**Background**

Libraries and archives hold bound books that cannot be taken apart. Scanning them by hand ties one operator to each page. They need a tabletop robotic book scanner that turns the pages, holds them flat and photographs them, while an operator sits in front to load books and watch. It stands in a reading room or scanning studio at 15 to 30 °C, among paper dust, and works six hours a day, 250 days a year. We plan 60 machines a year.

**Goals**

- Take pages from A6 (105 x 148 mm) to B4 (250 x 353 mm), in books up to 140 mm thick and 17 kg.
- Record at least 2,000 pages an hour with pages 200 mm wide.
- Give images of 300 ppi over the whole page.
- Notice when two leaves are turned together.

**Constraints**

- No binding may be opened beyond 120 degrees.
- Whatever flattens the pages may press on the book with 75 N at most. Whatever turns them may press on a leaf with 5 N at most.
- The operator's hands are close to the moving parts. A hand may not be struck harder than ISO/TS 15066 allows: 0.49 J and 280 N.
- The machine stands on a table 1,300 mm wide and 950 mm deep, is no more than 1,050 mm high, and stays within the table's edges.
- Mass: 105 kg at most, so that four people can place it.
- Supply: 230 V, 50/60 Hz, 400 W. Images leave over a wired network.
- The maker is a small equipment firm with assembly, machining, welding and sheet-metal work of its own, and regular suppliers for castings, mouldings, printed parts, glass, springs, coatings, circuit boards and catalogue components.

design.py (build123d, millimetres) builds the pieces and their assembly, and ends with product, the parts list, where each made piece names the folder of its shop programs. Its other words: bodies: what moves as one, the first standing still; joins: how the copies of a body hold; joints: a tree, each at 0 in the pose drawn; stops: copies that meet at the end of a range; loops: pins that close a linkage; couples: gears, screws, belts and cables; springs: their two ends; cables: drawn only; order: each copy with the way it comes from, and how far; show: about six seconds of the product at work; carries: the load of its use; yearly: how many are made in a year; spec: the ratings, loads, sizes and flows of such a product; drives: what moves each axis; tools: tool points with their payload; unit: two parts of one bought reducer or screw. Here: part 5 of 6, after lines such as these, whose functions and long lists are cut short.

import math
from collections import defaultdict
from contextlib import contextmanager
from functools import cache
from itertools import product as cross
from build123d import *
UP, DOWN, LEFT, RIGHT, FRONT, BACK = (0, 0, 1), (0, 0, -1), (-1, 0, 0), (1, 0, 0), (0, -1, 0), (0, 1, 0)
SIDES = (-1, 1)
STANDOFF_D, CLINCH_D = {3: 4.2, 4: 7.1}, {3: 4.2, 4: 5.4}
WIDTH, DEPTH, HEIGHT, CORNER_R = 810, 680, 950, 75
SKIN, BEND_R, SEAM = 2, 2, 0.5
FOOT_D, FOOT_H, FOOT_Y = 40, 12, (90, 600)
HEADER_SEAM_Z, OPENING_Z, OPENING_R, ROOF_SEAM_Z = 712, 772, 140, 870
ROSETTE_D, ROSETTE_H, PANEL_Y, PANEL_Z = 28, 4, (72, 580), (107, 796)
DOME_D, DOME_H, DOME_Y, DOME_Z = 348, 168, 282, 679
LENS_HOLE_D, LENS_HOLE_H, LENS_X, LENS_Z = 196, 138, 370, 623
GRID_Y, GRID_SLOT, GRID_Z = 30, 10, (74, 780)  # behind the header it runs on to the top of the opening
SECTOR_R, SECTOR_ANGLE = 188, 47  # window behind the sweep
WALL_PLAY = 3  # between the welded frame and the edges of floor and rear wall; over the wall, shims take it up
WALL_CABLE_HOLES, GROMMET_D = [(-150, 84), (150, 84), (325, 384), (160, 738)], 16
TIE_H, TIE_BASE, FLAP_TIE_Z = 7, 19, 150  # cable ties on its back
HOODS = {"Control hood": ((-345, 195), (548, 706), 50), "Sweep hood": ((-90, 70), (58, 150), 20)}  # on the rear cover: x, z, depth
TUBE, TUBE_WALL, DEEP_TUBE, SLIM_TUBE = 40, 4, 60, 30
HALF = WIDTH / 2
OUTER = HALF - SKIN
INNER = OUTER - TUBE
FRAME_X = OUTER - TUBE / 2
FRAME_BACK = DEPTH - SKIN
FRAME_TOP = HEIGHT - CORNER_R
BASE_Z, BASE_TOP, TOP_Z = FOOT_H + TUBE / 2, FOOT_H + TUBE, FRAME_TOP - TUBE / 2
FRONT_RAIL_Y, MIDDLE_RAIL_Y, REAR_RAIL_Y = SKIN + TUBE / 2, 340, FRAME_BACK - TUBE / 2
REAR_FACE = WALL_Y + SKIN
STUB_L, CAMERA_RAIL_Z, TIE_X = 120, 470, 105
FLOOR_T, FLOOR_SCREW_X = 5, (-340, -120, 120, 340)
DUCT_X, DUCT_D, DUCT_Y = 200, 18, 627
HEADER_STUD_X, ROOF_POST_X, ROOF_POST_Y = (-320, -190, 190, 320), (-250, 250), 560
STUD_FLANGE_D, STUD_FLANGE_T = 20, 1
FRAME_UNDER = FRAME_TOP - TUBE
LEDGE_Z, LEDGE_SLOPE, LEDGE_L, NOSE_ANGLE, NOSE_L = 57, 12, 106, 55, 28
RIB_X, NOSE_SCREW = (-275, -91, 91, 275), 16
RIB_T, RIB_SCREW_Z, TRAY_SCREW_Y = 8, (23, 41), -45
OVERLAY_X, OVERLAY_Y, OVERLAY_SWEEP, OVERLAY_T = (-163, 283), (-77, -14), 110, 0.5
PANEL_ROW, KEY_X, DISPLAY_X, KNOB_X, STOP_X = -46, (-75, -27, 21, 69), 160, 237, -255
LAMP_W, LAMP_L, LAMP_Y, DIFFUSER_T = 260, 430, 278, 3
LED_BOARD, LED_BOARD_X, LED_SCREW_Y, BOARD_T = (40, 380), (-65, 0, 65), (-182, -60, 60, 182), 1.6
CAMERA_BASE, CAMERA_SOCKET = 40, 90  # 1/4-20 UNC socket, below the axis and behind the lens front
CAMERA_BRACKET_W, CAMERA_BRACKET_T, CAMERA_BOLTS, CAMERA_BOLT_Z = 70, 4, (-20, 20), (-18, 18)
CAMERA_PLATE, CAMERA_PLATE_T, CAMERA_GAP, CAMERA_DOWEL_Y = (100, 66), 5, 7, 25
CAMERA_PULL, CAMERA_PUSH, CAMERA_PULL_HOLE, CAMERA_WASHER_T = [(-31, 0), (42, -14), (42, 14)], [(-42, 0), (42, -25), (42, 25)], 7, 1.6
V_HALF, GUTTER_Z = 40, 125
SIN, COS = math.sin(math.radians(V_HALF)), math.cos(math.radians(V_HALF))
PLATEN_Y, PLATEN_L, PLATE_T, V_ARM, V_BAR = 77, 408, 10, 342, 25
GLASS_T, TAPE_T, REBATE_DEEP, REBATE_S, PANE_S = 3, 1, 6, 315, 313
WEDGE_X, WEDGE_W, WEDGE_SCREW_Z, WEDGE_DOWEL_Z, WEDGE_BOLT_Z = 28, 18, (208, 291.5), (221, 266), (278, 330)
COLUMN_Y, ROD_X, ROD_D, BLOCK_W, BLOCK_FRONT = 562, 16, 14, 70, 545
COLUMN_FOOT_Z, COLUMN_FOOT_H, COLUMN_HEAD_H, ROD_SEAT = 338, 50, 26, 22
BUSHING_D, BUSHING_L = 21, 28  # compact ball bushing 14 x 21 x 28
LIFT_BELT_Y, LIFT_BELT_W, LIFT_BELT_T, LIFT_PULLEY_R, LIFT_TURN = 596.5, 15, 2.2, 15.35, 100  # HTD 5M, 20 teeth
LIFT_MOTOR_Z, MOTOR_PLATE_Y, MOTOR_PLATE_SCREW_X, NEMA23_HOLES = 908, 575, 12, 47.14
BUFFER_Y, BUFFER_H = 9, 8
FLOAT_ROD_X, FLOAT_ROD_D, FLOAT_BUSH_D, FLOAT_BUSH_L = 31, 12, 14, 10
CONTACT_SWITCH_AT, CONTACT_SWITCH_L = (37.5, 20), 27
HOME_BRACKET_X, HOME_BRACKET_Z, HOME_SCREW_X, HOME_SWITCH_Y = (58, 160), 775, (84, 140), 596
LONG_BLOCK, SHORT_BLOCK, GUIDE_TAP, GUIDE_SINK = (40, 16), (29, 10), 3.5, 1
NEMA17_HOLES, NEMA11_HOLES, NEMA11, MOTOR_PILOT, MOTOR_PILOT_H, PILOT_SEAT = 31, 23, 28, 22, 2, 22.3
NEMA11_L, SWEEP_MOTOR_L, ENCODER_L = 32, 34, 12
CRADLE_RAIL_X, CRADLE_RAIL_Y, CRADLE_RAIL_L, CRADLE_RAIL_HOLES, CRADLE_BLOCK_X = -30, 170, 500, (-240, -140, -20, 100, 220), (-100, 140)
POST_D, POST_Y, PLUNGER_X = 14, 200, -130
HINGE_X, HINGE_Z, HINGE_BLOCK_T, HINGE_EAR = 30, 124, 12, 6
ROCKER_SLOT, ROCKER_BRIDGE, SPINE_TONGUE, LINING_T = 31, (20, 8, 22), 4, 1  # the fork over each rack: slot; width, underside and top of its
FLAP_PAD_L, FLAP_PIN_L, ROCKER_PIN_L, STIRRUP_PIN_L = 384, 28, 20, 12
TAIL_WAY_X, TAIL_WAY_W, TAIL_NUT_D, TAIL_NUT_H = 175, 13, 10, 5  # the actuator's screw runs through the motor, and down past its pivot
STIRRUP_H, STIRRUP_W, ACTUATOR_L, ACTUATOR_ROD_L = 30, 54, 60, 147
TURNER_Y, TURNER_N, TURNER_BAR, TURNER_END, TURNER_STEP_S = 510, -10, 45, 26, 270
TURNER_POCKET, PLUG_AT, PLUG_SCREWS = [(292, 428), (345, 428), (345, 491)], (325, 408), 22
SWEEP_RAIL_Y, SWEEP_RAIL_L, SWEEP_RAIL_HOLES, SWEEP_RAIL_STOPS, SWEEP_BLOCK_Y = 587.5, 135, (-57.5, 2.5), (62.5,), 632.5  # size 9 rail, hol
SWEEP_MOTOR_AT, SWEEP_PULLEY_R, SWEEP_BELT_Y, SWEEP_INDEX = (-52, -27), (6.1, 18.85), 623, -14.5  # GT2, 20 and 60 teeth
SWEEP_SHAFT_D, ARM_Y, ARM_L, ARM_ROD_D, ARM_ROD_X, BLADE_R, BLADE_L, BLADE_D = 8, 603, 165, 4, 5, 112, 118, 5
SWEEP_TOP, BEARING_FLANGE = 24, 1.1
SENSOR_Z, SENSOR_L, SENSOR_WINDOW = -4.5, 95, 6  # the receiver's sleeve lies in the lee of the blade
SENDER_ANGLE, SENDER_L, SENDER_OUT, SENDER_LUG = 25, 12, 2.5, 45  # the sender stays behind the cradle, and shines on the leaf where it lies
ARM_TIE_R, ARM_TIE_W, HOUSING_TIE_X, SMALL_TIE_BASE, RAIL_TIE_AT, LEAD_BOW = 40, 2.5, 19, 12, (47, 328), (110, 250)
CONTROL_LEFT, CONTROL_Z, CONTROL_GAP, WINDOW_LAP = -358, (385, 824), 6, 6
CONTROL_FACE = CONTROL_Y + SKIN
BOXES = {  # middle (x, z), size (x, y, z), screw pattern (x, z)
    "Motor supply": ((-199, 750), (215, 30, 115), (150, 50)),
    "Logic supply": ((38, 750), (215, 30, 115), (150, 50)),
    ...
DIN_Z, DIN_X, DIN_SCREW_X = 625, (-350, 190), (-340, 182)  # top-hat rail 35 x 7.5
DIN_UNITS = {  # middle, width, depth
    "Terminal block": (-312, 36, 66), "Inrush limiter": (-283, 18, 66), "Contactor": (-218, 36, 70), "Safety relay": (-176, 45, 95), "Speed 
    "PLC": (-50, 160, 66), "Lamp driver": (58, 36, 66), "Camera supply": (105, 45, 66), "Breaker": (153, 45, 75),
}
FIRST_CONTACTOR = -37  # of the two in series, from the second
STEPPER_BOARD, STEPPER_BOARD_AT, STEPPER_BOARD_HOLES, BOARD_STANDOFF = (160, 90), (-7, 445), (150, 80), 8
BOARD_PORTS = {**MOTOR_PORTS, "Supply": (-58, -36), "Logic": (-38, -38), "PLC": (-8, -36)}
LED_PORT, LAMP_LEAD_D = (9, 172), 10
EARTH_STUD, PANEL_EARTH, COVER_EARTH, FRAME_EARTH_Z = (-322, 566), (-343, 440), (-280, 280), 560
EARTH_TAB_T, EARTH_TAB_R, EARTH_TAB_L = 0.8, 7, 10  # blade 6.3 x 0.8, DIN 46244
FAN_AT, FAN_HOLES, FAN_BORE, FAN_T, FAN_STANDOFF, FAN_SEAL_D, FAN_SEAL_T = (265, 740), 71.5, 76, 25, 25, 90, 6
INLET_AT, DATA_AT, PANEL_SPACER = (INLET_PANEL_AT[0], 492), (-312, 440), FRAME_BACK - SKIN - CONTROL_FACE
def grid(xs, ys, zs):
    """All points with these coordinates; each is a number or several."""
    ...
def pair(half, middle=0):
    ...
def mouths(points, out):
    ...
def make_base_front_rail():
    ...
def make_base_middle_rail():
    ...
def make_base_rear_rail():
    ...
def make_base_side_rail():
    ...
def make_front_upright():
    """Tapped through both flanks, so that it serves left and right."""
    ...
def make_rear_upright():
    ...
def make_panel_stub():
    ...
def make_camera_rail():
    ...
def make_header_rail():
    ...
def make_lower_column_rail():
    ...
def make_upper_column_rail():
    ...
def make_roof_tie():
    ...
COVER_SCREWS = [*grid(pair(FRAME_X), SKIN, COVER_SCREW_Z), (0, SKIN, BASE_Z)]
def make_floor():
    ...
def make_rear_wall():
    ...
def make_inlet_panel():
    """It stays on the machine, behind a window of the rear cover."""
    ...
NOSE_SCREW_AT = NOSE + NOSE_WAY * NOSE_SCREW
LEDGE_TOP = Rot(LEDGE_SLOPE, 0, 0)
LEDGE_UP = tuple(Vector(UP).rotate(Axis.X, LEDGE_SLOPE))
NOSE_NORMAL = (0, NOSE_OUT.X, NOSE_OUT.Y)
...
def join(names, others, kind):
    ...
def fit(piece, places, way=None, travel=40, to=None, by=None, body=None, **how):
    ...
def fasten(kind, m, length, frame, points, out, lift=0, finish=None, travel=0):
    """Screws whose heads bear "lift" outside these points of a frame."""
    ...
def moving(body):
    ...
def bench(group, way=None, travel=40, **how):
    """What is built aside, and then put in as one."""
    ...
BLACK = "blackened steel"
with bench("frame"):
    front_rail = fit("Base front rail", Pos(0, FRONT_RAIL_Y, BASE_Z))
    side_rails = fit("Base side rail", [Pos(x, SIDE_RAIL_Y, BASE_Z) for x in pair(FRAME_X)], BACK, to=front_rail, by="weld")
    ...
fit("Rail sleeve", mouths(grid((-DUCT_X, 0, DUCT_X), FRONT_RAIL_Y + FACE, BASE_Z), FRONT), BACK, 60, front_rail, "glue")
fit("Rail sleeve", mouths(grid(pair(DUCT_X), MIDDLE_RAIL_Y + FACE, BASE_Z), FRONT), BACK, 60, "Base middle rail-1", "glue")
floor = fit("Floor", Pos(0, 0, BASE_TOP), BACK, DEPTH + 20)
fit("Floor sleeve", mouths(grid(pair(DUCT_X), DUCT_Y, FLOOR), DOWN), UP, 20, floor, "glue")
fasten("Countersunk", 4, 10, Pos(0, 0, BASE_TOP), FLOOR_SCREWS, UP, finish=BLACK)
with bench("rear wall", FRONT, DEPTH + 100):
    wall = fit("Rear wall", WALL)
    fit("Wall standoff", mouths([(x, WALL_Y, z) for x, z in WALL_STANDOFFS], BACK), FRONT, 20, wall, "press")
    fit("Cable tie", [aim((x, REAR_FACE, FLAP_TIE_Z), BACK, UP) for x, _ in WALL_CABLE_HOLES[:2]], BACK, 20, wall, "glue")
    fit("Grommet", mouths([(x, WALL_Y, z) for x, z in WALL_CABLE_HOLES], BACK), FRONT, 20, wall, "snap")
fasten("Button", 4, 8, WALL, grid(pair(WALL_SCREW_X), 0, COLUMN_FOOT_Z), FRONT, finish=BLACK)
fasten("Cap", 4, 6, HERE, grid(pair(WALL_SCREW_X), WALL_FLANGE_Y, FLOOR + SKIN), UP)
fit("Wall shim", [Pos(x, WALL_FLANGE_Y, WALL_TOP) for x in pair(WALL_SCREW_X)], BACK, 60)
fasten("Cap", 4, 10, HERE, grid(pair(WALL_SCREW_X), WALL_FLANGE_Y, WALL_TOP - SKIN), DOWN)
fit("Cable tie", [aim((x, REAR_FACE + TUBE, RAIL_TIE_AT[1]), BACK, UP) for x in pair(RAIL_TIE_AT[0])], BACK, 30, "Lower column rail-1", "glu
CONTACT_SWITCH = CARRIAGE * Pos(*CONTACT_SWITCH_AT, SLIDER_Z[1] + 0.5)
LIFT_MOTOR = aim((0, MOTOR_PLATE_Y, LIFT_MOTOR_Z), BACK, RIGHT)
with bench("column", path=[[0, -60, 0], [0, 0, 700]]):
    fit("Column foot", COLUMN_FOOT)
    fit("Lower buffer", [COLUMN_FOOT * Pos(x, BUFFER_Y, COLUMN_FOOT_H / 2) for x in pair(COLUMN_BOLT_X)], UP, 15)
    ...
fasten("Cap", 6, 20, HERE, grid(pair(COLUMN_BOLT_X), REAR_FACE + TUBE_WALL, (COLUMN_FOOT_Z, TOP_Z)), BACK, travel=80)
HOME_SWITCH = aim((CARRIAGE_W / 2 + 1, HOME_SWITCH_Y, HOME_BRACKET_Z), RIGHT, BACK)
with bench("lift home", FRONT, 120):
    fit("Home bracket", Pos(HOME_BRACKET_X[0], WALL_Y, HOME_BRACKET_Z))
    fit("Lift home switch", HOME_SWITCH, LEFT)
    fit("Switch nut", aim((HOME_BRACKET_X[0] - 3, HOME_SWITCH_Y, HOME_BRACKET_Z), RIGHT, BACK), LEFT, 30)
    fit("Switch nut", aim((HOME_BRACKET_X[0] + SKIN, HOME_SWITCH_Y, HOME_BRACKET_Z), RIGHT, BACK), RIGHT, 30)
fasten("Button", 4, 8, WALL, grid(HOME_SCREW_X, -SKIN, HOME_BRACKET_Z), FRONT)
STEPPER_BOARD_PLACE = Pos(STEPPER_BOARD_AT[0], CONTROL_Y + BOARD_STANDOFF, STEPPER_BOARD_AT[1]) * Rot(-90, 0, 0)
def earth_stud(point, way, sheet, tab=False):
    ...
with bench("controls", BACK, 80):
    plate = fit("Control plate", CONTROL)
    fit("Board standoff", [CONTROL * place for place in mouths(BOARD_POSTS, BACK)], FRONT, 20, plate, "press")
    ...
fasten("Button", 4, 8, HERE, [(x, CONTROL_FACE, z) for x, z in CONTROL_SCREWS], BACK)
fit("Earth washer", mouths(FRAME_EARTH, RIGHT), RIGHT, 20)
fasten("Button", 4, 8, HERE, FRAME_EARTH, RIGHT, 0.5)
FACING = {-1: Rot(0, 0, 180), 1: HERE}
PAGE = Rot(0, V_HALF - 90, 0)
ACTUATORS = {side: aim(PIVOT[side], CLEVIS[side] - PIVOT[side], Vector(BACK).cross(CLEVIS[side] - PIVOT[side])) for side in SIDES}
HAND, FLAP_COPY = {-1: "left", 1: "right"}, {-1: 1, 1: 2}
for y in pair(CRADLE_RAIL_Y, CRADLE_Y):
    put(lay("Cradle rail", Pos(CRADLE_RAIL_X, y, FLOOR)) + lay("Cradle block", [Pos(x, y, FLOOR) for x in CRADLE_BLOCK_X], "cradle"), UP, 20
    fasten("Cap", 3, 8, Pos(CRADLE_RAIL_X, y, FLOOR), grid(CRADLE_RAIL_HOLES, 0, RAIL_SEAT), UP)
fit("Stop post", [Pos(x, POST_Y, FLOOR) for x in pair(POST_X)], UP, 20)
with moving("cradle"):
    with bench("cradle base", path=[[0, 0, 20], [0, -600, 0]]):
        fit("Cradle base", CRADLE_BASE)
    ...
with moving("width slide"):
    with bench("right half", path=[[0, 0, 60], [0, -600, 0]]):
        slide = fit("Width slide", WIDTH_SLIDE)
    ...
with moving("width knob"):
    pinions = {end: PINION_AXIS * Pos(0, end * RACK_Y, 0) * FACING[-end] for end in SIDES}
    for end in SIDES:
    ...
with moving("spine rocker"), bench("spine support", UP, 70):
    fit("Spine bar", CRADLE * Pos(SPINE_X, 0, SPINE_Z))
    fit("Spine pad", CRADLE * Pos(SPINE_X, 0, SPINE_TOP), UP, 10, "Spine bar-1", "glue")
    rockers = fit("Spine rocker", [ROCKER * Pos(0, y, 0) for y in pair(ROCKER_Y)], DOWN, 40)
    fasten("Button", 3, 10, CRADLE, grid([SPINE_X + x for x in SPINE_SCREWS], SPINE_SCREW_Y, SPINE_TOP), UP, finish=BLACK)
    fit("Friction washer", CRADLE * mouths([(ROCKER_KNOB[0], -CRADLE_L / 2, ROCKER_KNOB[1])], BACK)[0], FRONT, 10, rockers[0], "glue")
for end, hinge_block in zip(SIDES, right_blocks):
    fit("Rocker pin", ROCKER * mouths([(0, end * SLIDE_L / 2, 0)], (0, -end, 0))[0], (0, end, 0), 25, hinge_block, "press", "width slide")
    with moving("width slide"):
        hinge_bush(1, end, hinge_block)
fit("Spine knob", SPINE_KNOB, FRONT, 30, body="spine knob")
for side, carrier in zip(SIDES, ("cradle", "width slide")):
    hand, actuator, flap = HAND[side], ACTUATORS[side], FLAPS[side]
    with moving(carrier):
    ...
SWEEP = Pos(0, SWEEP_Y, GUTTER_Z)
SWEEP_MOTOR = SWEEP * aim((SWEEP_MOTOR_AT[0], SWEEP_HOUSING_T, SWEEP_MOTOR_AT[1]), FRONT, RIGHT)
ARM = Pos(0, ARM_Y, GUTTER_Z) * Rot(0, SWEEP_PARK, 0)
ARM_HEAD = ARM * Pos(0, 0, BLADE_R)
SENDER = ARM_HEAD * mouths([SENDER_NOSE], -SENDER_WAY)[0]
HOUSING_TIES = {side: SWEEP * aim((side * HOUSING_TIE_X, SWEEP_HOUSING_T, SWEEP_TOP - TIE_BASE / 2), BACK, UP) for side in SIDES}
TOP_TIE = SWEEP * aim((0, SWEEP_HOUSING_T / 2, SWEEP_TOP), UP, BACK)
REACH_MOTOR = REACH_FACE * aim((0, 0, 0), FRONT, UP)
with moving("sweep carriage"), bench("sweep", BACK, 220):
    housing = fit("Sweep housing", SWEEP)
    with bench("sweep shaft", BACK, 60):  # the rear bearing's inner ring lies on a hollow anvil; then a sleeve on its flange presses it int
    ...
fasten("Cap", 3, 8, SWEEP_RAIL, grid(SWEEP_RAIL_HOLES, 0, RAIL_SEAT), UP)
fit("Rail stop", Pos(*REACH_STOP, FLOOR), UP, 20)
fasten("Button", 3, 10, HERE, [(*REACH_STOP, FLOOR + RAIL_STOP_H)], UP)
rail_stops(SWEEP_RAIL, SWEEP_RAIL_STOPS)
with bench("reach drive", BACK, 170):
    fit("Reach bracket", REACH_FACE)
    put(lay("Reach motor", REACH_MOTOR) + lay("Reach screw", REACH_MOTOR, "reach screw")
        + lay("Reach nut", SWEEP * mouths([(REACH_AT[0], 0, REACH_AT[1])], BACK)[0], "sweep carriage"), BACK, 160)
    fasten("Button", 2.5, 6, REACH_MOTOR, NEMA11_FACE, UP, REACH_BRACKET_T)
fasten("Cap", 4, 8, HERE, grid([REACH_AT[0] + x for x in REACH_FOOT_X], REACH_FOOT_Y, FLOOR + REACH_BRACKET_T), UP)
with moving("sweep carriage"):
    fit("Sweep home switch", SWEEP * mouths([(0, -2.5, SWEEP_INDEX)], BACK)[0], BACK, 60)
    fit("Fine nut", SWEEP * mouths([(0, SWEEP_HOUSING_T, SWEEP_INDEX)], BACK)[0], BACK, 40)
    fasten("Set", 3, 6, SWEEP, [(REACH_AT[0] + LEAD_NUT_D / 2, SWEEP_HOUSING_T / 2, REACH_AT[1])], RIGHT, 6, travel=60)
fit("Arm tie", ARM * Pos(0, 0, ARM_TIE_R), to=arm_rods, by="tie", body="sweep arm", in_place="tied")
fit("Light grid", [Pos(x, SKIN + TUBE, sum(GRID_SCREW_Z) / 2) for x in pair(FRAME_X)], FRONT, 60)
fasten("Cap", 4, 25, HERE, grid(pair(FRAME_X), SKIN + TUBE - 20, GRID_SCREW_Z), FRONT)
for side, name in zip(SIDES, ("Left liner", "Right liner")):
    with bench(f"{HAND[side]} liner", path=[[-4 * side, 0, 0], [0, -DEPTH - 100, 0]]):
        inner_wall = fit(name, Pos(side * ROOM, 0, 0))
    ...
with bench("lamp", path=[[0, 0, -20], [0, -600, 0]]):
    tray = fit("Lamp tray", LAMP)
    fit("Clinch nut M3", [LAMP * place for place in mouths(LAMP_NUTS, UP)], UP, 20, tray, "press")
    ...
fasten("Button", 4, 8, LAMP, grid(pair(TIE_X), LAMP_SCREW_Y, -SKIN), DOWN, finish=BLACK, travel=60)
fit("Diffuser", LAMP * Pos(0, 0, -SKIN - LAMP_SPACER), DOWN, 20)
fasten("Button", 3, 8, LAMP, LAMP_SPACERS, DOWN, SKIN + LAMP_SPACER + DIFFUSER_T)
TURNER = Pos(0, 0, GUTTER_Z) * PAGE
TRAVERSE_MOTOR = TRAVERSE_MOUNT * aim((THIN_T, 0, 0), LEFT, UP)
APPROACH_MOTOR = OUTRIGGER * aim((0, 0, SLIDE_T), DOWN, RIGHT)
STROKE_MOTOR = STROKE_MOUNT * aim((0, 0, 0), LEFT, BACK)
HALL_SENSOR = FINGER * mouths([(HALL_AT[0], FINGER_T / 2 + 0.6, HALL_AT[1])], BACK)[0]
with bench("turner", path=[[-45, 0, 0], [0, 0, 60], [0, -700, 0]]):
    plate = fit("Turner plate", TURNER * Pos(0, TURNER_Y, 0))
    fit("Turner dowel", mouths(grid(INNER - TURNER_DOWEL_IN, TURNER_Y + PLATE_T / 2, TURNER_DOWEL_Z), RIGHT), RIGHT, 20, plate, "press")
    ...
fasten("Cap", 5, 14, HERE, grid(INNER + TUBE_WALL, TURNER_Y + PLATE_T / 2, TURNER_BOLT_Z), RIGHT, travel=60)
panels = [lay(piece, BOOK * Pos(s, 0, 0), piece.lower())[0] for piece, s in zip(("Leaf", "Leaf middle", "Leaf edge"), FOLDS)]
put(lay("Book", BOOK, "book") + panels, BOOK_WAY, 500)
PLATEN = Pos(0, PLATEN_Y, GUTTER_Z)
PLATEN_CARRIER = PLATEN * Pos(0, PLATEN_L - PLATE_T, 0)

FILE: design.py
with moving("platen"):
    with bench("platen", path=[[0, -10, 0], [0, 0, 20], [0, -560, 0]]):
        fit("Platen carrier", PLATEN_CARRIER)
        pages = [PLATEN * Pos(0, PLATEN_L / 2, 0) * FACING[side] * PAGE for side in SIDES]
        bars = fit("Top bar", [frame * Pos(V_ARM, 0, 0) for frame in pages], FRONT)
        fasten("Countersunk", 3, 20, PLATEN_CARRIER, bar_screws(PLATE_T), BACK)
        for side, frame, bar in zip(SIDES, pages, bars):
            with bench(f"{HAND[side]} pane", FRONT, PLATEN_L):
                pane = fit("Pane", frame)
                join(fit("Pane tape", frame * Pos(0, 0, GLASS_T), toward(frame, UP), 10, pane, "glue"), bar, "glue")
        join(["Pane-1"], "Pane-2", "glue")
        fit("V frame", PLATEN, FRONT)
        fasten("Countersunk", 3, 20, PLATEN, bar_screws(0), FRONT)
    fasten("Countersunk", 4, 20, PLATEN_CARRIER, grid(pair(WEDGE_X), 0, WEDGE_SCREW_Z), FRONT)

# Cameras: each is squared on a target under its pane before the side panels go on
CAMERAS = {side: Pos(0, DOME_Y, 0) * FACING[side] * aim((LENS_X, 0, LENS_Z), (-COS, 0, -SIN), FRONT) for side in SIDES}

for side in SIDES:
    bracket = Pos(0, DOME_Y, 0) * FACING[side] * Pos(CAMERA_LEG_X, 0, CAMERA_KNEE_Z)
    with bench(f"{HAND[side]} camera", (side, 0, 0), 80):
        seat = fit("Camera bracket", bracket)
        for end in SIDES:
            fit("Camera rib", bracket * Pos(0, end * (CAMERA_BRACKET_W + CAMERA_BRACKET_T) / 2, 0), toward(bracket, (0, end, 0)), 20, seat, "weld")
        mount, under = CAMERAS[side] * aim((0, -CAMERA_BASE, -CAMERA_SOCKET), BACK, DOWN), -CAMERA_PLATE_T - CAMERA_GAP - CAMERA_BRACKET_T
        fasten("Set", 4, 16, mount, [(x, y, -CAMERA_PLATE_T) for x, y in CAMERA_PUSH], DOWN, 16)
        with bench(f"{HAND[side]} camera plate", toward(mount, UP), 20):
            plate = fit("Camera plate", mount)
            fit("Camera dowel", [mount * Pos(x, y, -CAMERA_PLATE_T) for x, y, _ in CAMERA_DOWELS], toward(mount, UP), 20, plate, "press")
        fit("Camera washer", [mount * Pos(x, y, under - CAMERA_WASHER_T) for x, y in CAMERA_PULL], toward(mount, DOWN), 20)
        fasten("Cap", 4, 20, mount, [(x, y, under) for x, y in CAMERA_PULL], DOWN, CAMERA_WASHER_T, BLACK)
        fit("Camera", CAMERAS[side], toward(mount, UP), 20)
        fit("Camera screw", mount * mouths([(0, 0, -CAMERA_PLATE_T)], DOWN)[0], toward(mount, DOWN), 30)
    fasten("Button", 4, 10, bracket, grid(CAMERA_BRACKET_T, CAMERA_BOLTS, [CAMERA_RAIL_Z + z - CAMERA_KNEE_Z for z in CAMERA_BOLT_Z]), RIGHT)

# Control ledge
LEDGE = Pos(0, 0, LEDGE_Z)
DESK = LEDGE * LEDGE_TOP
with bench("ledge", FRONT, 60):
    ledge = fit("Ledge top", LEDGE)
    for side in SIDES:
        fit("Ledge cheek", LEDGE * Pos(side * (HALF - SKIN / 2), 0, 0), (side, 0, 0), 20, ledge, "weld")
    overlay = fit("Overlay", DESK, LEDGE_UP, 20, ledge, "glue")
    under = toward(DESK, DOWN)
    fit("Key", [DESK * Pos(x, PANEL_ROW, OVERLAY_T) for x in KEY_X], LEDGE_UP, 30)
    fit("Key nut", [DESK * Pos(x, PANEL_ROW, -SKIN - 3) for x in KEY_X], under, 45)
    put(lay("Stop switch", DESK * Pos(STOP_X, PANEL_ROW)) + lay("Stop button", DESK * Pos(STOP_X, PANEL_ROW)), LEDGE_UP)
    fit("Stop nut", DESK * Pos(STOP_X, PANEL_ROW, -SKIN - 4), under, 45)
    fit("Display", DESK * Pos(DISPLAY_X, PANEL_ROW, OVERLAY_T), LEDGE_UP, 30, overlay, "glue")
    encoder = fit("Encoder", DESK * Pos(KNOB_X, PANEL_ROW, -SKIN), under, 50)
    fit("Encoder nut", DESK * Pos(KNOB_X, PANEL_ROW, OVERLAY_T), LEDGE_UP, 30)
    fit("Jog knob", DESK * Pos(KNOB_X, PANEL_ROW, -SKIN), LEDGE_UP, 30, encoder, "press")
    fit("Ledge rib", [LEDGE * Pos(x, 0, 0) for x in RIB_X], BACK, 120)
    fasten("Button", 4, 8, LEDGE, grid(RIB_X, NOSE_SCREW_AT.X, NOSE_SCREW_AT.Y), NOSE_NORMAL, finish=BLACK)
    fit("Ledge tray", Pos(0, 0, FOOT_H), DOWN, 20)
    fasten("Button", 4, 8, HERE, grid(RIB_X, TRAY_SCREW_Y, FOOT_H), DOWN, finish=BLACK)
fasten("Cap", 5, 14, HERE, grid(RIB_X, SKIN + TUBE_WALL, RIB_SCREW_Z), BACK, travel=60)

# Outer skin
with bench("header", FRONT, 70):
    header = fit("Header", Pos(0, 0, HEADER_SEAM_Z))
    fit("Header stud", mouths(grid(HEADER_STUD_X, SKIN, TOP_Z), BACK), BACK, 20, header, "glue")
    fit("Stud sleeve", mouths(grid(HEADER_STUD_X, SKIN + STUD_FLANGE_T, TOP_Z), BACK), BACK, 60)  # it takes the nut's pull, so that the bond takes none
fit("Nut M5", mouths(grid(HEADER_STUD_X, SKIN + TUBE, TOP_Z), BACK), BACK, 20)
ROOF_POSTS = grid(ROOF_POST_X, FRONT_RAIL_Y, FRAME_TOP) + grid(pair(TIE_X), ROOF_POST_Y, FRAME_TOP)
with bench("roof", UP, 100):
    roof = fit("Roof", Pos(0, 0, HEIGHT))
    fit("Roof stud", mouths([(x, y, HEIGHT - SKIN) for x, y, _ in ROOF_POSTS], DOWN), DOWN, 90, roof, "glue")
    fit("Roof post", [Pos(point) for point in ROOF_POSTS], DOWN)
fasten("Cap", 5, 14, HERE, ROOF_POSTS, DOWN, TUBE_WALL, travel=180)
for side in SIDES:
    out, inward = (side, 0, 0), (-side, 0, 0)
    with bench(f"{HAND[side]} side", out, 130):
        panel = fit("Side panel", Pos(side * (HALF - SKIN / 2), 0, 0))
        fit("Dome", aim((side * OUTER, DOME_Y, DOME_Z), out, BACK), inward, 200, panel, "glue")
    fit("Rosette", mouths(grid(side * HALF, PANEL_Y, PANEL_Z), out), out, 20)
    fasten("Countersunk", 4, 12, HERE, grid(side * HALF, PANEL_Y, PANEL_Z), out, ROSETTE_H, finish=BLACK)
COVER = Pos(0, FRAME_BACK, 0)
with bench("rear cover", BACK, 60):
    cover = fit("Rear cover", COVER)
    for name, (xs, zs, deep) in HOODS.items():
        fit(name, aim((sum(xs) / 2, DEPTH + deep, sum(zs) / 2), BACK, RIGHT), BACK, 20, cover, "weld")
    earth_stud((COVER_EARTH[0], DEPTH, COVER_EARTH[1]), FRONT, cover, tab=True)
    fit("Fan seal", mouths([(FAN_AT[0], FRAME_BACK, FAN_AT[1])], FRONT), FRONT, 20, cover, "glue")
fasten("Button", 4, 8, COVER, COVER_SCREWS, BACK, finish=BLACK)

# ---------------------------------------------------------------- Cables, mostly
# Leads that do not move are tied to the frame and to the control plate; those ties are left off
CABLES = []
GAP_Y, OVER_Z = REAR_FACE + TUBE + 10, FRAME_TOP + 10  # the way behind the column rails, and the way over the frame


def cable(d, *corners, finish="black rubber"):
    """Straight from corner to corner, with bends of three diameters and more; a corner on a moving body is (body, point)."""
    bodies = [c[0] if isinstance(c[0], str) else "cabinet" for c in corners]
    points = [Vector(c[1] if isinstance(c[0], str) else c) for c in corners]
    ways = [(b - a).normalized() for a, b in zip(points, points[1:])]
    through = [(bodies[0], points[0], ways[0])]
    for body, point, a, b in zip(bodies[1:], points[1:], ways, ways[1:]):
        leg = max(3.2 * d * math.tan(math.radians(a.get_angle(b)) / 2), 1)
        through += [(body, point - a * leg, a), (body, point + b * leg, b)]
    through.append((bodies[-1], points[-1], ways[-1]))
    CABLES.append({"d": d, "finish": finish, "through": [[body, [round(v, 2) for v in point], [round(v, 4) for v in way]] for body, point, way in through]})


def din(name, dx, top, reach=14, y=24):
    """A terminal on top of a rail unit or under it, and the corner before it."""
    x, sign = DIN_UNITS[name][0] + dx, 1 if top else -1
    return (x, CONTROL_FACE + y, DIN_Z + sign * 45), (x, CONTROL_FACE + y, DIN_Z + sign * (45 + reach))


def box_terminal(name, dx, reach=26):
    (x, z), (_, deep, high), _ = BOXES[name]
    return (x + dx, CONTROL_FACE + deep - 6, z - high / 2 + 12), (x + dx, CONTROL_FACE + deep - 6, z - high / 2 + 12 - reach)


def box_top(name, dx, reach, y=14):
    """A plug on top of a cased unit, and the corner before it."""
    (x, z), (_, _, high), _ = BOXES[name]
    return (x + dx, CONTROL_FACE + y, z + high / 2), (x + dx, CONTROL_FACE + y, z + high / 2 + reach)


def board_port(name, reach=36):
    return spot(STEPPER_BOARD_PLACE, *BOARD_PORTS[name], BOARD_T), spot(STEPPER_BOARD_PLACE, *BOARD_PORTS[name], reach)


def through_hood(lane, dx, name, to_dx):
    """From an output of the breaker, round the other units, to the top of one of them."""
    start, end, y = din("Breaker", dx, True, 10, 45), din(name, to_dx, True, 10, 45), DEPTH + 12 + 5 * lane
    return *start, (start[1][0], y, start[1][2]), (end[1][0], y, end[1][2]), *back(end)


def motor_plug(body, place, size, length, reach=16):
    return (body, spot(place, size / 2 + 4, 0, 4 - length)), (body, spot(place, size / 2 + 4 + reach, 0, 4 - length))


def back(ends):
    return ends[::-1]


def round_window(lane, x, y=GAP_Y):
    """Up beside the sweep's window, and across behind the lower column rail."""
    return (lane, y, GUTTER_Z + SECTOR_R), (x, y, GUTTER_Z + SECTOR_R + 62)


def through_tie(tie, offset, lead_in, lead_out):
    """The corners before and after a tie on the sweep's carriage."""
    return [("sweep carriage", spot(tie, along, offset[0], TIE_H + offset[1])) for along in (-lead_in, lead_out)]


def sweep_bow(side, dx=0, dy=0):
    """A slack bow behind one side of the window, and up through the tie on the lower column rail; it is 25 mm and more longer than the full reach asks."""
    x, y, z = side * RAIL_TIE_AT[0] + dx, REAR_FACE + TUBE + TIE_H + dy, RAIL_TIE_AT[1]
    return (side * LEAD_BOW[0] + dx, y - 10 + 2 * dy, LEAD_BOW[1]), (x, y, z - 20), (x, y, z + 8)


# Mains and earth
EARTH = "#9bb52a plastic"
cable(5, (INLET_AT[0], 650, INLET_AT[1] + 23.5), din("Terminal block", INLET_AT[0] - DIN_UNITS["Terminal block"][0], False)[0])
cable(4, din("Terminal block", 14, True)[0], box_terminal("Motor supply", -99)[0])
cable(4, *din("Terminal block", -5, True, y=12), (-100, 638, 684), *back(box_terminal("Logic supply", -95, 20.5)))
cable(2.5, *din("Terminal block", 8, False, y=7), (EARTH_STUD[0] + 2.5, 633, EARTH_STUD[1]), finish=EARTH)
cable(2.5, (EARTH_STUD[0] - 2.5, 633, EARTH_STUD[1]), (-335, 633, EARTH_STUD[1]), (-350, 648, FRAME_EARTH_Z), (2.7 - INNER, 648, FRAME_EARTH_Z), finish=EARTH)
x, z = PANEL_EARTH
cable(2.5, (INLET_AT[0] - 8, 655, INLET_AT[1] - 23.5), (INLET_AT[0] - 8, 655, 460), (x, 668.5, 452), (x, 668.5, z + 2.5), finish=EARTH)
blade = (COVER_EARTH[0], FRAME_BACK - 0.6 - EARTH_TAB_L, COVER_EARTH[1] - EARTH_TAB_R)  # the cover's lead hangs in a loop, and pushes onto its blade
cable(2.5, (x, 668.5, z - 2.5), (x, 668.5, 425), (x + 8, 664, 400), (x + 8, 664, 100), (blade[0], 650, 100), (blade[0], 650, blade[2]), blade, finish=EARTH)

# 48 V and 24 V
cable(4, box_terminal("Motor supply", -88)[0], din("Inrush limiter", -4, True)[0])
cable(4, *din("Inrush limiter", 0, False), *back(din("Contactor", FIRST_CONTACTOR + 6, False)))
cable(4, *din("Contactor", FIRST_CONTACTOR - 8, True, y=22), *back(din("Contactor", -8, True, y=22)))
cable(4, *din("Contactor", -10, False, 15), (82, 650, 565), (82, 654, 381), *back(box_terminal("Lift driver", -24, 24)))
cable(4, *box_terminal("Shunt regulator", -20, 56), *back(box_top("Lift driver", 25, 33, 24)))
cable(4, *din("Contactor", 8, False, 23, 32), (-65, 668, 557), *back(board_port("Supply")))
cable(3, *din("Safety relay", -14, True, 11, 30), *back(din("Contactor", 4, True, 11, 30)))
cable(3, *din("Safety relay", -18, True, 11, 45), *back(din("Contactor", FIRST_CONTACTOR + 8, True, 11, 45)))
cable(4, box_terminal("Logic supply", 99)[0], din("Breaker", -16, True)[0])
for lane, (name, dx) in enumerate((("Camera supply", -14), ("Lamp driver", -14), ("PLC", 25), ("Safety relay", 12), ("Inrush limiter", 4))):
    cable(3, *through_hood(lane, 6 * lane - 10, name, dx))
cable(4, din("PLC", -70, False, y=14)[0], (DIN_UNITS["PLC"][0] - 70, CONTROL_FACE + 14, 550))
cable(3, *din("PLC", 5, False, 24, 12), (-45, 664, 520), *back(board_port("Logic", 32)))
cable(2.5, (FAN_AT[0] - 40, 665, 720), (200, 665, 720), (200, 660, 679), *back(din("PLC", 74, True, 9, 32)))

# Signals
cable(5, din("PLC", -61, False, y=14)[0], (DIN_UNITS["PLC"][0] - 61, CONTROL_FACE + 14, 550), finish="#2d5fb0 plastic")
cable(3, *din("Safety relay", 18, False, 10, 12), *back(din("PLC", -77, False, 10, 24)))
cable(5, *din("PLC", 35, False, 20, 12), (-15, 668, 530), *back(board_port("PLC")))
cable(3, *din("PLC", 76, False, 34, 6), (89, 642, 546), (89, 644, 372), (120, 654, 372), *back(box_terminal("Lift driver", -13, 15)))
cable(5, (DATA_AT[0], 657, DATA_AT[1] - 11.8), (DATA_AT[0], 657, 382), *back(box_terminal("Computer", -25, 40)), finish="#2d5fb0 plastic")
x, z = WALL_CABLE_HOLES[3]
cable(3, spot(HOME_SWITCH, 0, 0, 32), (x, HOME_SWITCH_Y, HOME_BRACKET_Z), (x, HOME_SWITCH_Y, z), (x, 640, z), (x, 636, 688), *back(din("PLC", 66, True, 18, 10)))

# Lift motor; its encoder by the speed monitor, and its brake by the safety relay, to the driver; and the contact switch, whose spiral cord hangs from the roof and is drawn straight
cable(5, *motor_plug("cabinet", LIFT_MOTOR, 57, 80, 20), (52.5, GAP_Y, LIFT_MOTOR_Z), (52.5, GAP_Y, 826), (184, GAP_Y, 826), (184, GAP_Y, 374), *back(box_terminal("Lift driver", 12, 31)))
for d, (flank, rise, along), lane, name, dx, to_dx in ((4, (-25, 12, -128), -52, "Speed monitor", 4, -8), (3, (-27, 0, -99), -70, "Safety relay", -4, -22)):
    start, end = din(name, dx, False, 6 * d - 4, 44), box_top("Lift driver", to_dx, 73 - 6 * d)
    cable(d, spot(LIFT_MOTOR, flank, -rise, along), spot(LIFT_MOTOR, lane, -rise, along), (lane, GAP_Y + 6, LIFT_MOTOR_Z + rise), (lane, GAP_Y + 6, 820), *back(din(name, dx, True, 40, 48)))
    cable(d, *start, (start[1][0], DEPTH + 6 * d - 2, start[1][2]), (end[1][0], DEPTH + 6 * d - 2, end[1][2]), *back(end))
cable(2.5, *din("Speed monitor", 4, True, 10), *back(din("Safety relay", 18, True, 10)))
x, y, _ = spot(CONTACT_SWITCH, 0, 0, 0)
cable(2.5, *[("platen", spot(CONTACT_SWITCH, 0, 0, z)) for z in (CONTACT_SWITCH_L, 50)], (x + 6, y, 930), (x + 6, y + 10, 940), (x + 6, GAP_Y + 6, 940), (x + 6, GAP_Y + 6, 700), *back(din("PLC", 58, True, 14, 49)))

# Lamp, cameras and light grid
for k, x in enumerate(LED_BOARD_X):
    hole_y, lane, under = LAMP_Y + LAMP_LEAD_HOLES[0][1], 70 + 4 * k, FRAME_UNDER - SKIN - BOARD_T
    cable(2.5, (x - LED_PORT[0], LAMP_Y + LED_PORT[1], under), (x - LED_PORT[0], LAMP_Y + LED_PORT[1], under - 14), (x, hole_y, under - 14), (x, hole_y, 846 + 4 * k), (lane, 515, 846 + 4 * k), (lane, 590, 846 + 4 * k),
          (lane, 590, OVER_Z), (lane, GAP_Y + 6, OVER_Z), (lane, GAP_Y + 6, 710), *back(din("Lamp driver", 4 * k + 4, True, 12, 30)))
for side, flank in zip(SIDES, (62, -78)):
    for d, rise, lane in ((3, 10, 378), (4, -10, 388)):
        start, bend = (spot(CAMERAS[side], x, rise, -CAMERA_SOCKET) for x in (flank, flank - side * 24))
        way = [start, bend, (side * lane, 410, 700), (side * lane, 410, OVER_Z), (side * lane, GAP_Y, OVER_Z), (side * (lane - 42), GAP_Y, OVER_Z)]
        if d == 3:
            cable(d, *way, (side * (lane - 42), GAP_Y, 694), (105 + side * 45, GAP_Y, 694), *back(din("Camera supply", 8 + 6 * side, True, 24, 30)))
        else:
            cable(d, *way, (side * (lane - 42), GAP_Y + 4, 573), (-160 + 20 * side, 660, 573), (-160 + 20 * side, 660, 550))
    x = side * FRAME_X
    cable(3, (x, 32, GRID_Z[1] + 8), (x, 32, 815), (side * 340, 32, 815), (side * 340, 60, 815), (side * 340, 60, OVER_Z), (side * 340, 600, OVER_Z), (side * 320, 630, OVER_Z), (side * 320, GAP_Y - 5, OVER_Z),
          (side * 320, GAP_Y - 5, 688), *back(din("Safety relay", 4 * side, True, 18, 33)))


# From the ledge, under the floor and up behind the wall
def from_ledge(d, start, hole_x, duct_x, lane, *end):
    dx, dz = lane
    cable(d, start, (start[0], start[1] + 11, start[2]), (hole_x + dx, -8, BASE_Z + dz), (hole_x + dx, 70, BASE_Z + dz), (duct_x + dx, 290, BASE_Z + dz), (duct_x + dx, DUCT_Y - dz, BASE_Z + dz),
          (duct_x + dx, DUCT_Y - dz, 90), (duct_x + dx, GAP_Y - dz, 140), *end)


from_ledge(4, spot(DESK, STOP_X, PANEL_ROW + 11, -18), -DUCT_X, -DUCT_X, (0, 0), *round_window(-DUCT_X, -96), (-96, GAP_Y, 560), *back(din("Safety relay", 10, False, 20, 30)))
for k, (x, lane) in enumerate(zip(KEY_X, cross(pair(3.5), pair(3.5)))):
    from_ledge(2.5, spot(DESK, x, PANEL_ROW + 8, -13), 0, -DUCT_X, lane, *round_window(lane[0] - DUCT_X, lane[0] - 96, GAP_Y - lane[1]), (-96 + lane[0], GAP_Y - lane[1], 520), *back(din("PLC", -52 + 4 * k, False, 14, 32)))
from_ledge(4, spot(DESK, DISPLAY_X + 20, PANEL_ROW + 18, -8), DUCT_X, DUCT_X, (-3, 0), (200, GAP_Y, 530), (-5, GAP_Y, 530), *back(din("PLC", 45, False, 18, 30)))
from_ledge(3, spot(DESK, KNOB_X, PANEL_ROW + 7, -7), DUCT_X, DUCT_X, (3, 0), (206, GAP_Y, 537), (3, GAP_Y, 537), *back(din("PLC", 53, False, 18, 30)))


def to_board(name, lane):
    """To a motor's plug on the stepper board."""
    end, before = board_port(name, 40)
    return *round_window(lane, before[0], before[1]), before, end


# Flap actuators: each lead lies in a slack bow behind the cradle
for side, carrier in zip(SIDES, ("cradle", "width slide")):
    hand, (x, z) = HAND[side], WALL_CABLE_HOLES[side > 0]
    cable(4, *motor_plug(f"{hand} actuator", ACTUATORS[side] * aim((0, 0, STIRRUP_H), DOWN, BACK), 42, ACTUATOR_L, 30), (carrier, (side * 165, 400, 135)), (carrier, (side * 165, 520, 110)),
          (side * 300, 550, 70), (x, 590, z), (x, 638, z), *[(x, REAR_FACE + TIE_H, h) for h in pair(22, FLAP_TIE_Z)], (x, GAP_Y, 260), *to_board(f"{hand.title()} flap", x))

# Sweep
cable(4, *motor_plug("cabinet", REACH_MOTOR, NEMA11, NEMA11_L, 12), (60, 671, 140), (144, 673, 215), *to_board("Reach", 144))
cable(4, *motor_plug("sweep carriage", SWEEP_MOTOR, 42, SWEEP_MOTOR_L, 18), *through_tie(HOUSING_TIES[-1], (0, 0), 14, 20), *sweep_bow(-1), (-RAIL_TIE_AT[0], GAP_Y - 6, 365), *back(board_port("Sweep", 30)))
cable(2.5, *[("sweep carriage", spot(SWEEP, *point)) for point in ((0, 22.5, SWEEP_INDEX), (0, 34, SWEEP_INDEX), (HOUSING_TIE_X, 34, -7))], *through_tie(HOUSING_TIES[1], (0, 0), 12, 20), *sweep_bow(1, 0, -0.85),
      (RAIL_TIE_AT[0], 661, 344), (3, 661, 390), (3, 662, 500), *back(din("PLC", 30, False, 14, 32)))
SENSOR_LEADS = [[spot(ARM_HEAD, 0, HEAD_T / 2, SENSOR_Z)], [spot(SENDER, 0, 0, SENDER_L), spot(SENDER, 0, 0, SENDER_L + 8), spot(ARM_HEAD, -3, 10, SENSOR_Z)]]
for k, start in enumerate(SENSOR_LEADS):  # the bow behind the arm lets the head slide out to the rods' ends
    dx = 0.75 - 1.5 * k
    down_arm = [spot(ARM, *point) for point in ((-3 * k, 40, BLADE_R + SENSOR_Z), (dx, 40, ARM_TIE_R + 16), (dx, 0, ARM_TIE_R + 16), (dx, 0, ARM_TIE_R - 8), (dx, 14, ARM_TIE_R - 8))]
    cable(1.5, *[("sweep arm", point) for point in start + down_arm], ("sweep carriage", (12 + 2 * dx, 621, 168)), *through_tie(TOP_TIE, (-dx, 0), 12, 20), *sweep_bow(1, dx, 1.1),
          (RAIL_TIE_AT[0] + dx, 663, 346), (-37 + 2 * dx, 663, 385), (-37 + 2 * dx, 668, 500), *back(din("PLC", 18 - 4 * k, False, 14, 32)))

# Page turner: the leads of its head hang in a loop and meet in the D-sub socket
def from_turner(d, lane, *start):
    hole, end = Vector(WALL_CABLE_HOLES[2]) + Vector(3.4, 0).rotate(Axis.Z, 90 * lane), BOARD_ENDS[lane]
    cable(d, *start, (hole.X, 588, hole.Y), (hole.X, GAP_Y, hole.Y), (260, GAP_Y, 345 + 5 * lane), (end[0][0], GAP_Y, 345 + 5 * lane), *end)


BOARD_ENDS = [back(board_port(name)) for name in ("Traverse", "Approach", "Stroke")] + [((28, GAP_Y, 520), *back(din("PLC", 60, False, 14, 32)))]
from_turner(4, 0, *motor_plug("cabinet", TRAVERSE_MOTOR, NEMA11, NEMA11_L), (330, 580, 583), (330, 570, 420), (328, 560, 384))
x, z = WALL_CABLE_HOLES[2]  # the traverse's brake
cable(2.5, spot(TRAVERSE_MOTOR, 13.5, 0, -38), spot(TRAVERSE_MOTOR, 34, 0, -38), (324, 584, 590), (324, 576, 420), (x, 566, z), (x, GAP_Y + 5, z), (215, GAP_Y + 5, 545), (19, GAP_Y + 5, 545), *back(din("PLC", 69, False, 14, 32)))
HEAD_LEADS = [(4, motor_plug("approach slide", APPROACH_MOTOR, NEMA11, NEMA11_L, 30)),
              (4, (*motor_plug("approach slide", STROKE_MOTOR, NEMA11, NEMA11_L), ("approach slide", spot(TURNER, 545, 424, 50)))),
              (2, [("knuckle", spot(HALL_SENSOR, 0, 0, z)) for z in (10, 30)] + [("approach slide", spot(TURNER, *point)) for point in ((450, 455, 45), (480, 435, 66), (540, 430, 70))])]
for lane, (d, start) in enumerate(HEAD_LEADS, 1):
    x, y = PLUG_AT[0] + 12 * (lane - 2), TURNER_Y - 7.5
    cable(d, *start, (345, 440, 560 - 8 * lane), (345, 340, 500 - 8 * lane), (x, 440, 460 - 8 * lane), (x, y, 446), (x, y, PLUG_AT[1] + 16))
    from_turner(d, lane, (x, y, PLUG_AT[1] - 38), (x, y, 345), (x, 550, 345))

if __name__ == "__main__":
    assembly = Compound(children=[
        *[place * make_base_front_rail() for place in PLACES["Base front rail"]],  # Base front rail
        *[place * make_base_side_rail() for place in PLACES["Base side rail"]],  # Base side rail

        *[place * make_base_middle_rail() for place in PLACES["Base middle rail"]],  # Base middle rail
        *[place * make_base_rear_rail() for place in PLACES["Base rear rail"]],  # Base rear rail
        *[place * make_front_upright() for place in PLACES["Front upright"]],  # Front upright
        *[place * make_rear_upright() for place in PLACES["Rear upright"]],  # Rear upright
        *[place * make_camera_rail() for place in PLACES["Camera rail"]],  # Camera rail
        *[place * make_panel_stub() for place in PLACES["Panel stub"]],  # Panel stub
        *[place * make_header_rail() for place in PLACES["Header rail"]],  # Header rail
        *[place * make_lower_column_rail() for place in PLACES["Lower column rail"]],  # Lower column rail
        *[place * make_upper_column_rail() for place in PLACES["Upper column rail"]],  # Upper column rail
        *[place * make_roof_tie() for place in PLACES["Roof tie"]],  # Roof tie
        *[place * make_levelling_foot() for place in PLACES["Levelling foot"]],  # Levelling foot
        *[place * make_flanged_ring(15, DUCT_D - 0.1, TUBE, 21, 1.5) for place in PLACES["Rail sleeve"]],  # Rail sleeve
        *[place * make_floor() for place in PLACES["Floor"]],  # Floor
        *[place * make_flanged_ring(15, DUCT_D - 0.1, FLOOR_T, 21, 1.5) for place in PLACES["Floor sleeve"]],  # Floor sleeve
        *[place * make_countersunk_screw(4, 10) for place in PLACES["Countersunk screw M4x10 black"]],  # Countersunk screw M4x10 black
        *[place * make_rear_wall() for place in PLACES["Rear wall"]],  # Rear wall
        *[place * make_ring(4, STANDOFF_D[4], SKIN + CONTROL_GAP) for place in PLACES["Wall standoff"]],  # Wall standoff
        *[place * make_cable_tie(TIE_BASE) for place in PLACES["Cable tie"]],  # Cable tie
        *[place * make_grommet(GROMMET_D) for place in PLACES["Grommet"]],  # Grommet
        *[place * make_button_screw(4, 8) for place in PLACES["Button screw M4x8 black"]],  # Button screw M4x8 black
        *[place * make_cap_screw(4, 6) for place in PLACES["Cap screw M4x6"]],  # Cap screw M4x6
        *[place * make_ring(4.3, 8, WALL_PLAY) for place in PLACES["Wall shim"]],  # Wall shim
        *[place * make_cap_screw(4, 10) for place in PLACES["Cap screw M4x10"]],  # Cap screw M4x10
        *[place * make_column_foot() for place in PLACES["Column foot"]],  # Column foot
        *[place * make_stop_post(10, BUFFER_H) for place in PLACES["Lower buffer"]],  # Lower buffer
        *[place * make_idler_hub() for place in PLACES["Idler hub"]],  # Idler hub
        *[place * make_idler_wheel() for place in PLACES["Idler wheel"]],  # Idler wheel
        *[place * make_cap_screw(6, 30) for place in PLACES["Cap screw M6x30"]],  # Cap screw M6x30
        *[place * make_lift_rod() for place in PLACES["Lift rod"]],  # Lift rod
        *[place * make_set_screw(5, 10) for place in PLACES["Set screw M5x10"]],  # Set screw M5x10
        *[place * make_carriage() for place in PLACES["Carriage"]],  # Carriage
        *[place * make_ring(ROD_D + 0.04, BUSHING_D, BUSHING_L) for place in PLACES["Ball bushing"]],  # Ball bushing
        *[place * make_belt_slider() for place in PLACES["Belt slider"]],  # Belt slider
        *[place * make_ring(FLOAT_ROD_D + 0.08, FLOAT_BUSH_D, FLOAT_BUSH_L) for place in PLACES["Float bush"]],  # Float bush
        *[place * make_float_rod() for place in PLACES["Float rod"]],  # Float rod
        *[place * make_countersunk_screw(6, 20) for place in PLACES["Countersunk screw M6x20"]],  # Countersunk screw M6x20
        *[place * make_float_spring() for place in PLACES["Float spring"]],  # Float spring
        *[place * make_ring(6.4, 18, 1.6) for place in PLACES["Spring seat"]],  # Spring seat
        *[place * make_button_screw(6, 16) for place in PLACES["Button screw M6x16"]],  # Button screw M6x16
        *[place * make_barrel(4, CONTACT_SWITCH_L) for place in PLACES["Contact switch"]],  # Contact switch
        *[place * make_carriage_plate() for place in PLACES["Carriage plate"]],  # Carriage plate
        *[place * make_dowel(3, 14) for place in PLACES["Carriage dowel"]],  # Carriage dowel
        *[place * make_countersunk_screw(5, 16) for place in PLACES["Countersunk screw M5x16"]],  # Countersunk screw M5x16
        *[place * make_button_screw(5, 16) for place in PLACES["Button screw M5x16"]],  # Button screw M5x16
        *[place * make_wedge() for place in PLACES["Wedge"]],  # Wedge
        *[place * make_cap_screw(5, 55) for place in PLACES["Cap screw M5x55 black"]],  # Cap screw M5x55 black
        *[place * make_cap_screw(5, 20) for place in PLACES["Cap screw M5x20 black"]],  # Cap screw M5x20 black
        *[place * make_dowel(4, 16) for place in PLACES["Wedge dowel"]],  # Wedge dowel
        *[place * make_column_head() for place in PLACES["Column head"]],  # Column head
        *[place * make_upper_buffer() for place in PLACES["Upper buffer"]],  # Upper buffer
        *[place * make_lift_motor_plate() for place in PLACES["Lift motor plate"]],  # Lift motor plate
        *[place * make_countersunk_screw(4, 35) for place in PLACES["Countersunk screw M4x35"]],  # Countersunk screw M4x35
        *[place * make_lift_motor() for place in PLACES["Lift motor"]],  # Lift motor
        *[place * make_lift_rotor() for place in PLACES["Lift rotor"]],  # Lift rotor
        *[place * make_cap_screw(5, 16) for place in PLACES["Cap screw M5x16"]],  # Cap screw M5x16
        *[place * make_parallel_key() for place in PLACES["Lift key"]],  # Lift key
        *[place * make_lift_pulley() for place in PLACES["Lift pulley"]],  # Lift pulley
        *[place * make_set_screw(4, 6) for place in PLACES["Set screw M4x6"]],  # Set screw M4x6
        *[place * make_belt(LIFT_PULLEY_R, LIFT_PULLEY_R, LIFT_MOTOR_Z - COLUMN_FOOT_Z, LIFT_BELT_W, LIFT_BELT_T) for place in PLACES["Lift belt"]],  # Lift belt
        *[place * make_belt_clamp() for place in PLACES["Belt clamp"]],  # Belt clamp
        *[place * make_cap_screw(4, 25) for place in PLACES["Cap screw M4x25"]],  # Cap screw M4x25
        *[place * make_cap_screw(6, 20) for place in PLACES["Cap screw M6x20"]],  # Cap screw M6x20
        *[place * make_home_bracket() for place in PLACES["Home bracket"]],  # Home bracket
        *[place * make_barrel(8, 32) for place in PLACES["Lift home switch"]],  # Lift home switch
        *[place * make_nut(8, 13, 3) for place in PLACES["Switch nut"]],  # Switch nut
        *[place * make_button_screw(4, 8) for place in PLACES["Button screw M4x8"]],  # Button screw M4x8
        *[place * make_control_plate() for place in PLACES["Control plate"]],  # Control plate
        *[place * make_ring(3, STANDOFF_D[3], BOARD_STANDOFF) for place in PLACES["Board standoff"]],  # Board standoff
        *[place * make_clinch_nut(4, 7.9, 2) for place in PLACES["Clinch nut M4"]],  # Clinch nut M4
        *[place * make_stud(5, 12) for place in PLACES["Earth stud"]],  # Earth stud
        *[place * make_ring(5.3, 10, 0.6) for place in PLACES["Lock washer"]],  # Lock washer
        *[place * make_nut(5, 8, 4.7) for place in PLACES["Nut M5"]],  # Nut M5
        *[place * make_din_rail() for place in PLACES["DIN rail"]],  # DIN rail
        *[place * make_button_screw(4, 6) for place in PLACES["Button screw M4x6"]],  # Button screw M4x6
        *[place * make_din_unit(*DIN_UNITS["Terminal block"][1:]) for place in PLACES["Terminal block"]],  # Terminal block
        *[place * make_din_unit(*DIN_UNITS["Inrush limiter"][1:]) for place in PLACES["Inrush limiter"]],  # Inrush limiter
        *[place * make_din_unit(*DIN_UNITS["Contactor"][1:]) for place in PLACES["Contactor"]],  # Contactor
        *[place * make_din_unit(*DIN_UNITS["Safety relay"][1:]) for place in PLACES["Safety relay"]],  # Safety relay
        *[place * make_din_unit(*DIN_UNITS["Speed monitor"][1:]) for place in PLACES["Speed monitor"]],  # Speed monitor
        *[place * make_din_unit(*DIN_UNITS["PLC"][1:]) for place in PLACES["PLC"]],  # PLC
        *[place * make_din_unit(*DIN_UNITS["Lamp driver"][1:]) for place in PLACES["Lamp driver"]],  # Lamp driver
        *[place * make_din_unit(*DIN_UNITS["Camera supply"][1:]) for place in PLACES["Camera supply"]],  # Camera supply
        *[place * make_din_unit(*DIN_UNITS["Breaker"][1:]) for place in PLACES["Breaker"]],  # Breaker
        *[place * make_box("Motor supply") for place in PLACES["Motor supply"]],  # Motor supply
        *[place * make_box("Logic supply") for place in PLACES["Logic supply"]],  # Logic supply
        *[place * make_box("Computer") for place in PLACES["Computer"]],  # Computer
        *[place * make_box("Lift driver") for place in PLACES["Lift driver"]],  # Lift driver
        *[place * make_box("Shunt regulator") for place in PLACES["Shunt regulator"]],  # Shunt regulator
        *[place * make_stepper_board() for place in PLACES["Stepper board"]],  # Stepper board
        *[place * make_ring(4, STANDOFF_D[4], FAN_STANDOFF) for place in PLACES["Fan standoff"]],  # Fan standoff
        *[place * make_panel_spacer() for place in PLACES["Panel spacer"]],  # Panel spacer
        *[place * make_inlet_panel() for place in PLACES["Inlet panel"]],  # Inlet panel
        *[place * make_button_screw(3, 6) for place in PLACES["Button screw M3x6"]],  # Button screw M3x6
        *[place * make_ring(4.3, 8, 0.5) for place in PLACES["Earth washer"]],  # Earth washer
        *[place * make_rail(CRADLE_RAIL_L, CRADLE_RAIL_HOLES) for place in PLACES["Cradle rail"]],  # Cradle rail
        *[place * make_guide_block(*LONG_BLOCK) for place in PLACES["Cradle block"]],  # Cradle block
        *[place * make_cap_screw(3, 8) for place in PLACES["Cap screw M3x8"]],  # Cap screw M3x8
        *[place * make_stop_post(POST_D, 17) for place in PLACES["Stop post"]],  # Stop post
        *[place * make_cradle_base() for place in PLACES["Cradle base"]],  # Cradle base
        *[place * make_left_hinge_block() for place in PLACES["Left hinge block"]],  # Left hinge block
        *[place * make_button_screw(4, 20) for place in PLACES["Button screw M4x20 black"]],  # Button screw M4x20 black
        *[place * make_flanged_ring(5.05, 7, 11, 11, 0.9) for place in PLACES["Flap bush"]],  # Flap bush
        *[place * make_ring(6.06, 8, HINGE_BLOCK_T) for place in PLACES["Shaft bush"]],  # Shaft bush
        *[place * make_rack_guide() for place in PLACES["Rack guide"]],  # Rack guide
        *[place * make_cap_screw(3, 40) for place in PLACES["Cap screw M3x40 black"]],  # Cap screw M3x40 black
        *[place * make_countersunk_screw(3, 10) for place in PLACES["Countersunk screw M3x10"]],  # Countersunk screw M3x10
        *[place * make_drag_plunger() for place in PLACES["Drag plunger"]],  # Drag plunger
        *[place * make_width_slide() for place in PLACES["Width slide"]],  # Width slide
        *[place * make_glide_strip() for place in PLACES["Glide strip"]],  # Glide strip
        *[place * make_rack_holder() for place in PLACES["Rack holder"]],  # Rack holder
        *[place * make_right_front_block() for place in PLACES["Right front block"]],  # Right front block
        *[place * make_right_rear_block() for place in PLACES["Right rear block"]],  # Right rear block
        *[place * make_wing_plate() for place in PLACES["Wing plate"]],  # Wing plate
        *[place * make_countersunk_screw(4, 20) for place in PLACES["Countersunk screw M4x20"]],  # Countersunk screw M4x20
        *[place * make_clamp_shoe() for place in PLACES["Clamp shoe"]],  # Clamp shoe
        *[place * make_width_lever() for place in PLACES["Width lever"]],  # Width lever
        *[place * make_rack() for place in PLACES["Rack"]],  # Rack
        *[place * make_pinion() for place in PLACES["Pinion"]],  # Pinion
        *[place * make_set_collar() for place in PLACES["Set collar"]],  # Set collar
        *[place * make_pinion_shaft() for place in PLACES["Pinion shaft"]],  # Pinion shaft
        *[place * make_width_knob() for place in PLACES["Width knob"]],  # Width knob
        *[place * make_set_screw(3, 4) for place in PLACES["Set screw M3x4"]],  # Set screw M3x4
        *[place * make_spine_bar() for place in PLACES["Spine bar"]],  # Spine bar
        *[place * make_spine_pad() for place in PLACES["Spine pad"]],  # Spine pad
        *[place * make_spine_rocker() for place in PLACES["Spine rocker"]],  # Spine rocker
        *[place * make_button_screw(3, 10) for place in PLACES["Button screw M3x10 black"]],  # Button screw M3x10 black
        *[place * make_ring(6.4, 14, LINING_T) for place in PLACES["Friction washer"]],  # Friction washer
        *[place * make_pull_dowel(5, ROCKER_PIN_L) for place in PLACES["Rocker pin"]],  # Rocker pin
        *[place * make_spine_knob() for place in PLACES["Spine knob"]],  # Spine knob
        *[place * make_pivot_block() for place in PLACES["Pivot block"]],  # Pivot block
        *[place * make_cap_screw(4, 20) for place in PLACES["Cap screw M4x20 black"]],  # Cap screw M4x20 black
        *[place * make_stirrup() for place in PLACES["Stirrup"]],  # Stirrup
        *[place * make_flap_motor() for place in PLACES["Flap motor"]],  # Flap motor
        *[place * make_flap_rod() for place in PLACES["Flap rod"]],  # Flap rod
        *[place * make_ring(5.04, TAIL_NUT_D, TAIL_NUT_H) for place in PLACES["Tail nut"]],  # Tail nut
        *[place * make_pull_dowel(5, STIRRUP_PIN_L) for place in PLACES["Stirrup pin"]],  # Stirrup pin
        *[place * make_flap() for place in PLACES["Flap"]],  # Flap
        *[place * make_flap_lug() for place in PLACES["Flap lug"]],  # Flap lug
        *[place * make_flap_trim() for place in PLACES["Flap trim"]],  # Flap trim
        *[place * make_countersunk_screw(3, 16) for place in PLACES["Countersunk screw M3x16"]],  # Countersunk screw M3x16
        *[place * make_flap_pad() for place in PLACES["Flap pad"]],  # Flap pad
        *[place * make_pull_dowel(5, FLAP_PIN_L) for place in PLACES["Flap pin"]],  # Flap pin
        *[place * make_dowel(4, 12) for place in PLACES["Clevis pin"]],  # Clevis pin
        *[place * make_sweep_housing() for place in PLACES["Sweep housing"]],  # Sweep housing
        *[place * make_flanged_ring(10.66, 16, 5 - BEARING_FLANGE, 18, BEARING_FLANGE) for place in PLACES["Sweep bearing outer"]],  # Sweep bearing outer
        *[place * make_ring(8, 10.6, 5) for place in PLACES["Sweep bearing inner"]],  # Sweep bearing inner
        *[place * make_rail(SWEEP_RAIL_L, SWEEP_RAIL_HOLES + SWEEP_RAIL_STOPS) for place in PLACES["Reach rail"]],  # Reach rail
        *[place * make_guide_block(*SHORT_BLOCK) for place in PLACES["Reach block"]],  # Reach block
        *[place * make_sweep_foot() for place in PLACES["Sweep foot"]],  # Sweep foot
        *[place * make_countersunk_screw(3, 8) for place in PLACES["Countersunk screw M3x8"]],  # Countersunk screw M3x8
        *[place * make_countersunk_screw(4, 16) for place in PLACES["Countersunk screw M4x16"]],  # Countersunk screw M4x16
        *[place * make_sweep_motor() for place in PLACES["Sweep motor"]],  # Sweep motor
        *[place * make_sweep_rotor() for place in PLACES["Sweep rotor"]],  # Sweep rotor
        *[place * make_cap_screw(3, 16) for place in PLACES["Cap screw M3x16 black"]],  # Cap screw M3x16 black
        *[place * make_barrel(5, 25) for place in PLACES["Sweep home switch"]],  # Sweep home switch
        *[place * make_nut(5, 8, 2.5) for place in PLACES["Fine nut"]],  # Fine nut
        *[place * make_small_sweep_pulley() for place in PLACES["Small sweep pulley"]],  # Small sweep pulley
        *[place * make_sweep_shaft() for place in PLACES["Sweep shaft"]],  # Sweep shaft
        *[place * make_large_sweep_pulley() for place in PLACES["Large sweep pulley"]],  # Large sweep pulley
        *[place * make_set_screw(4, 4) for place in PLACES["Set screw M4x4"]],  # Set screw M4x4
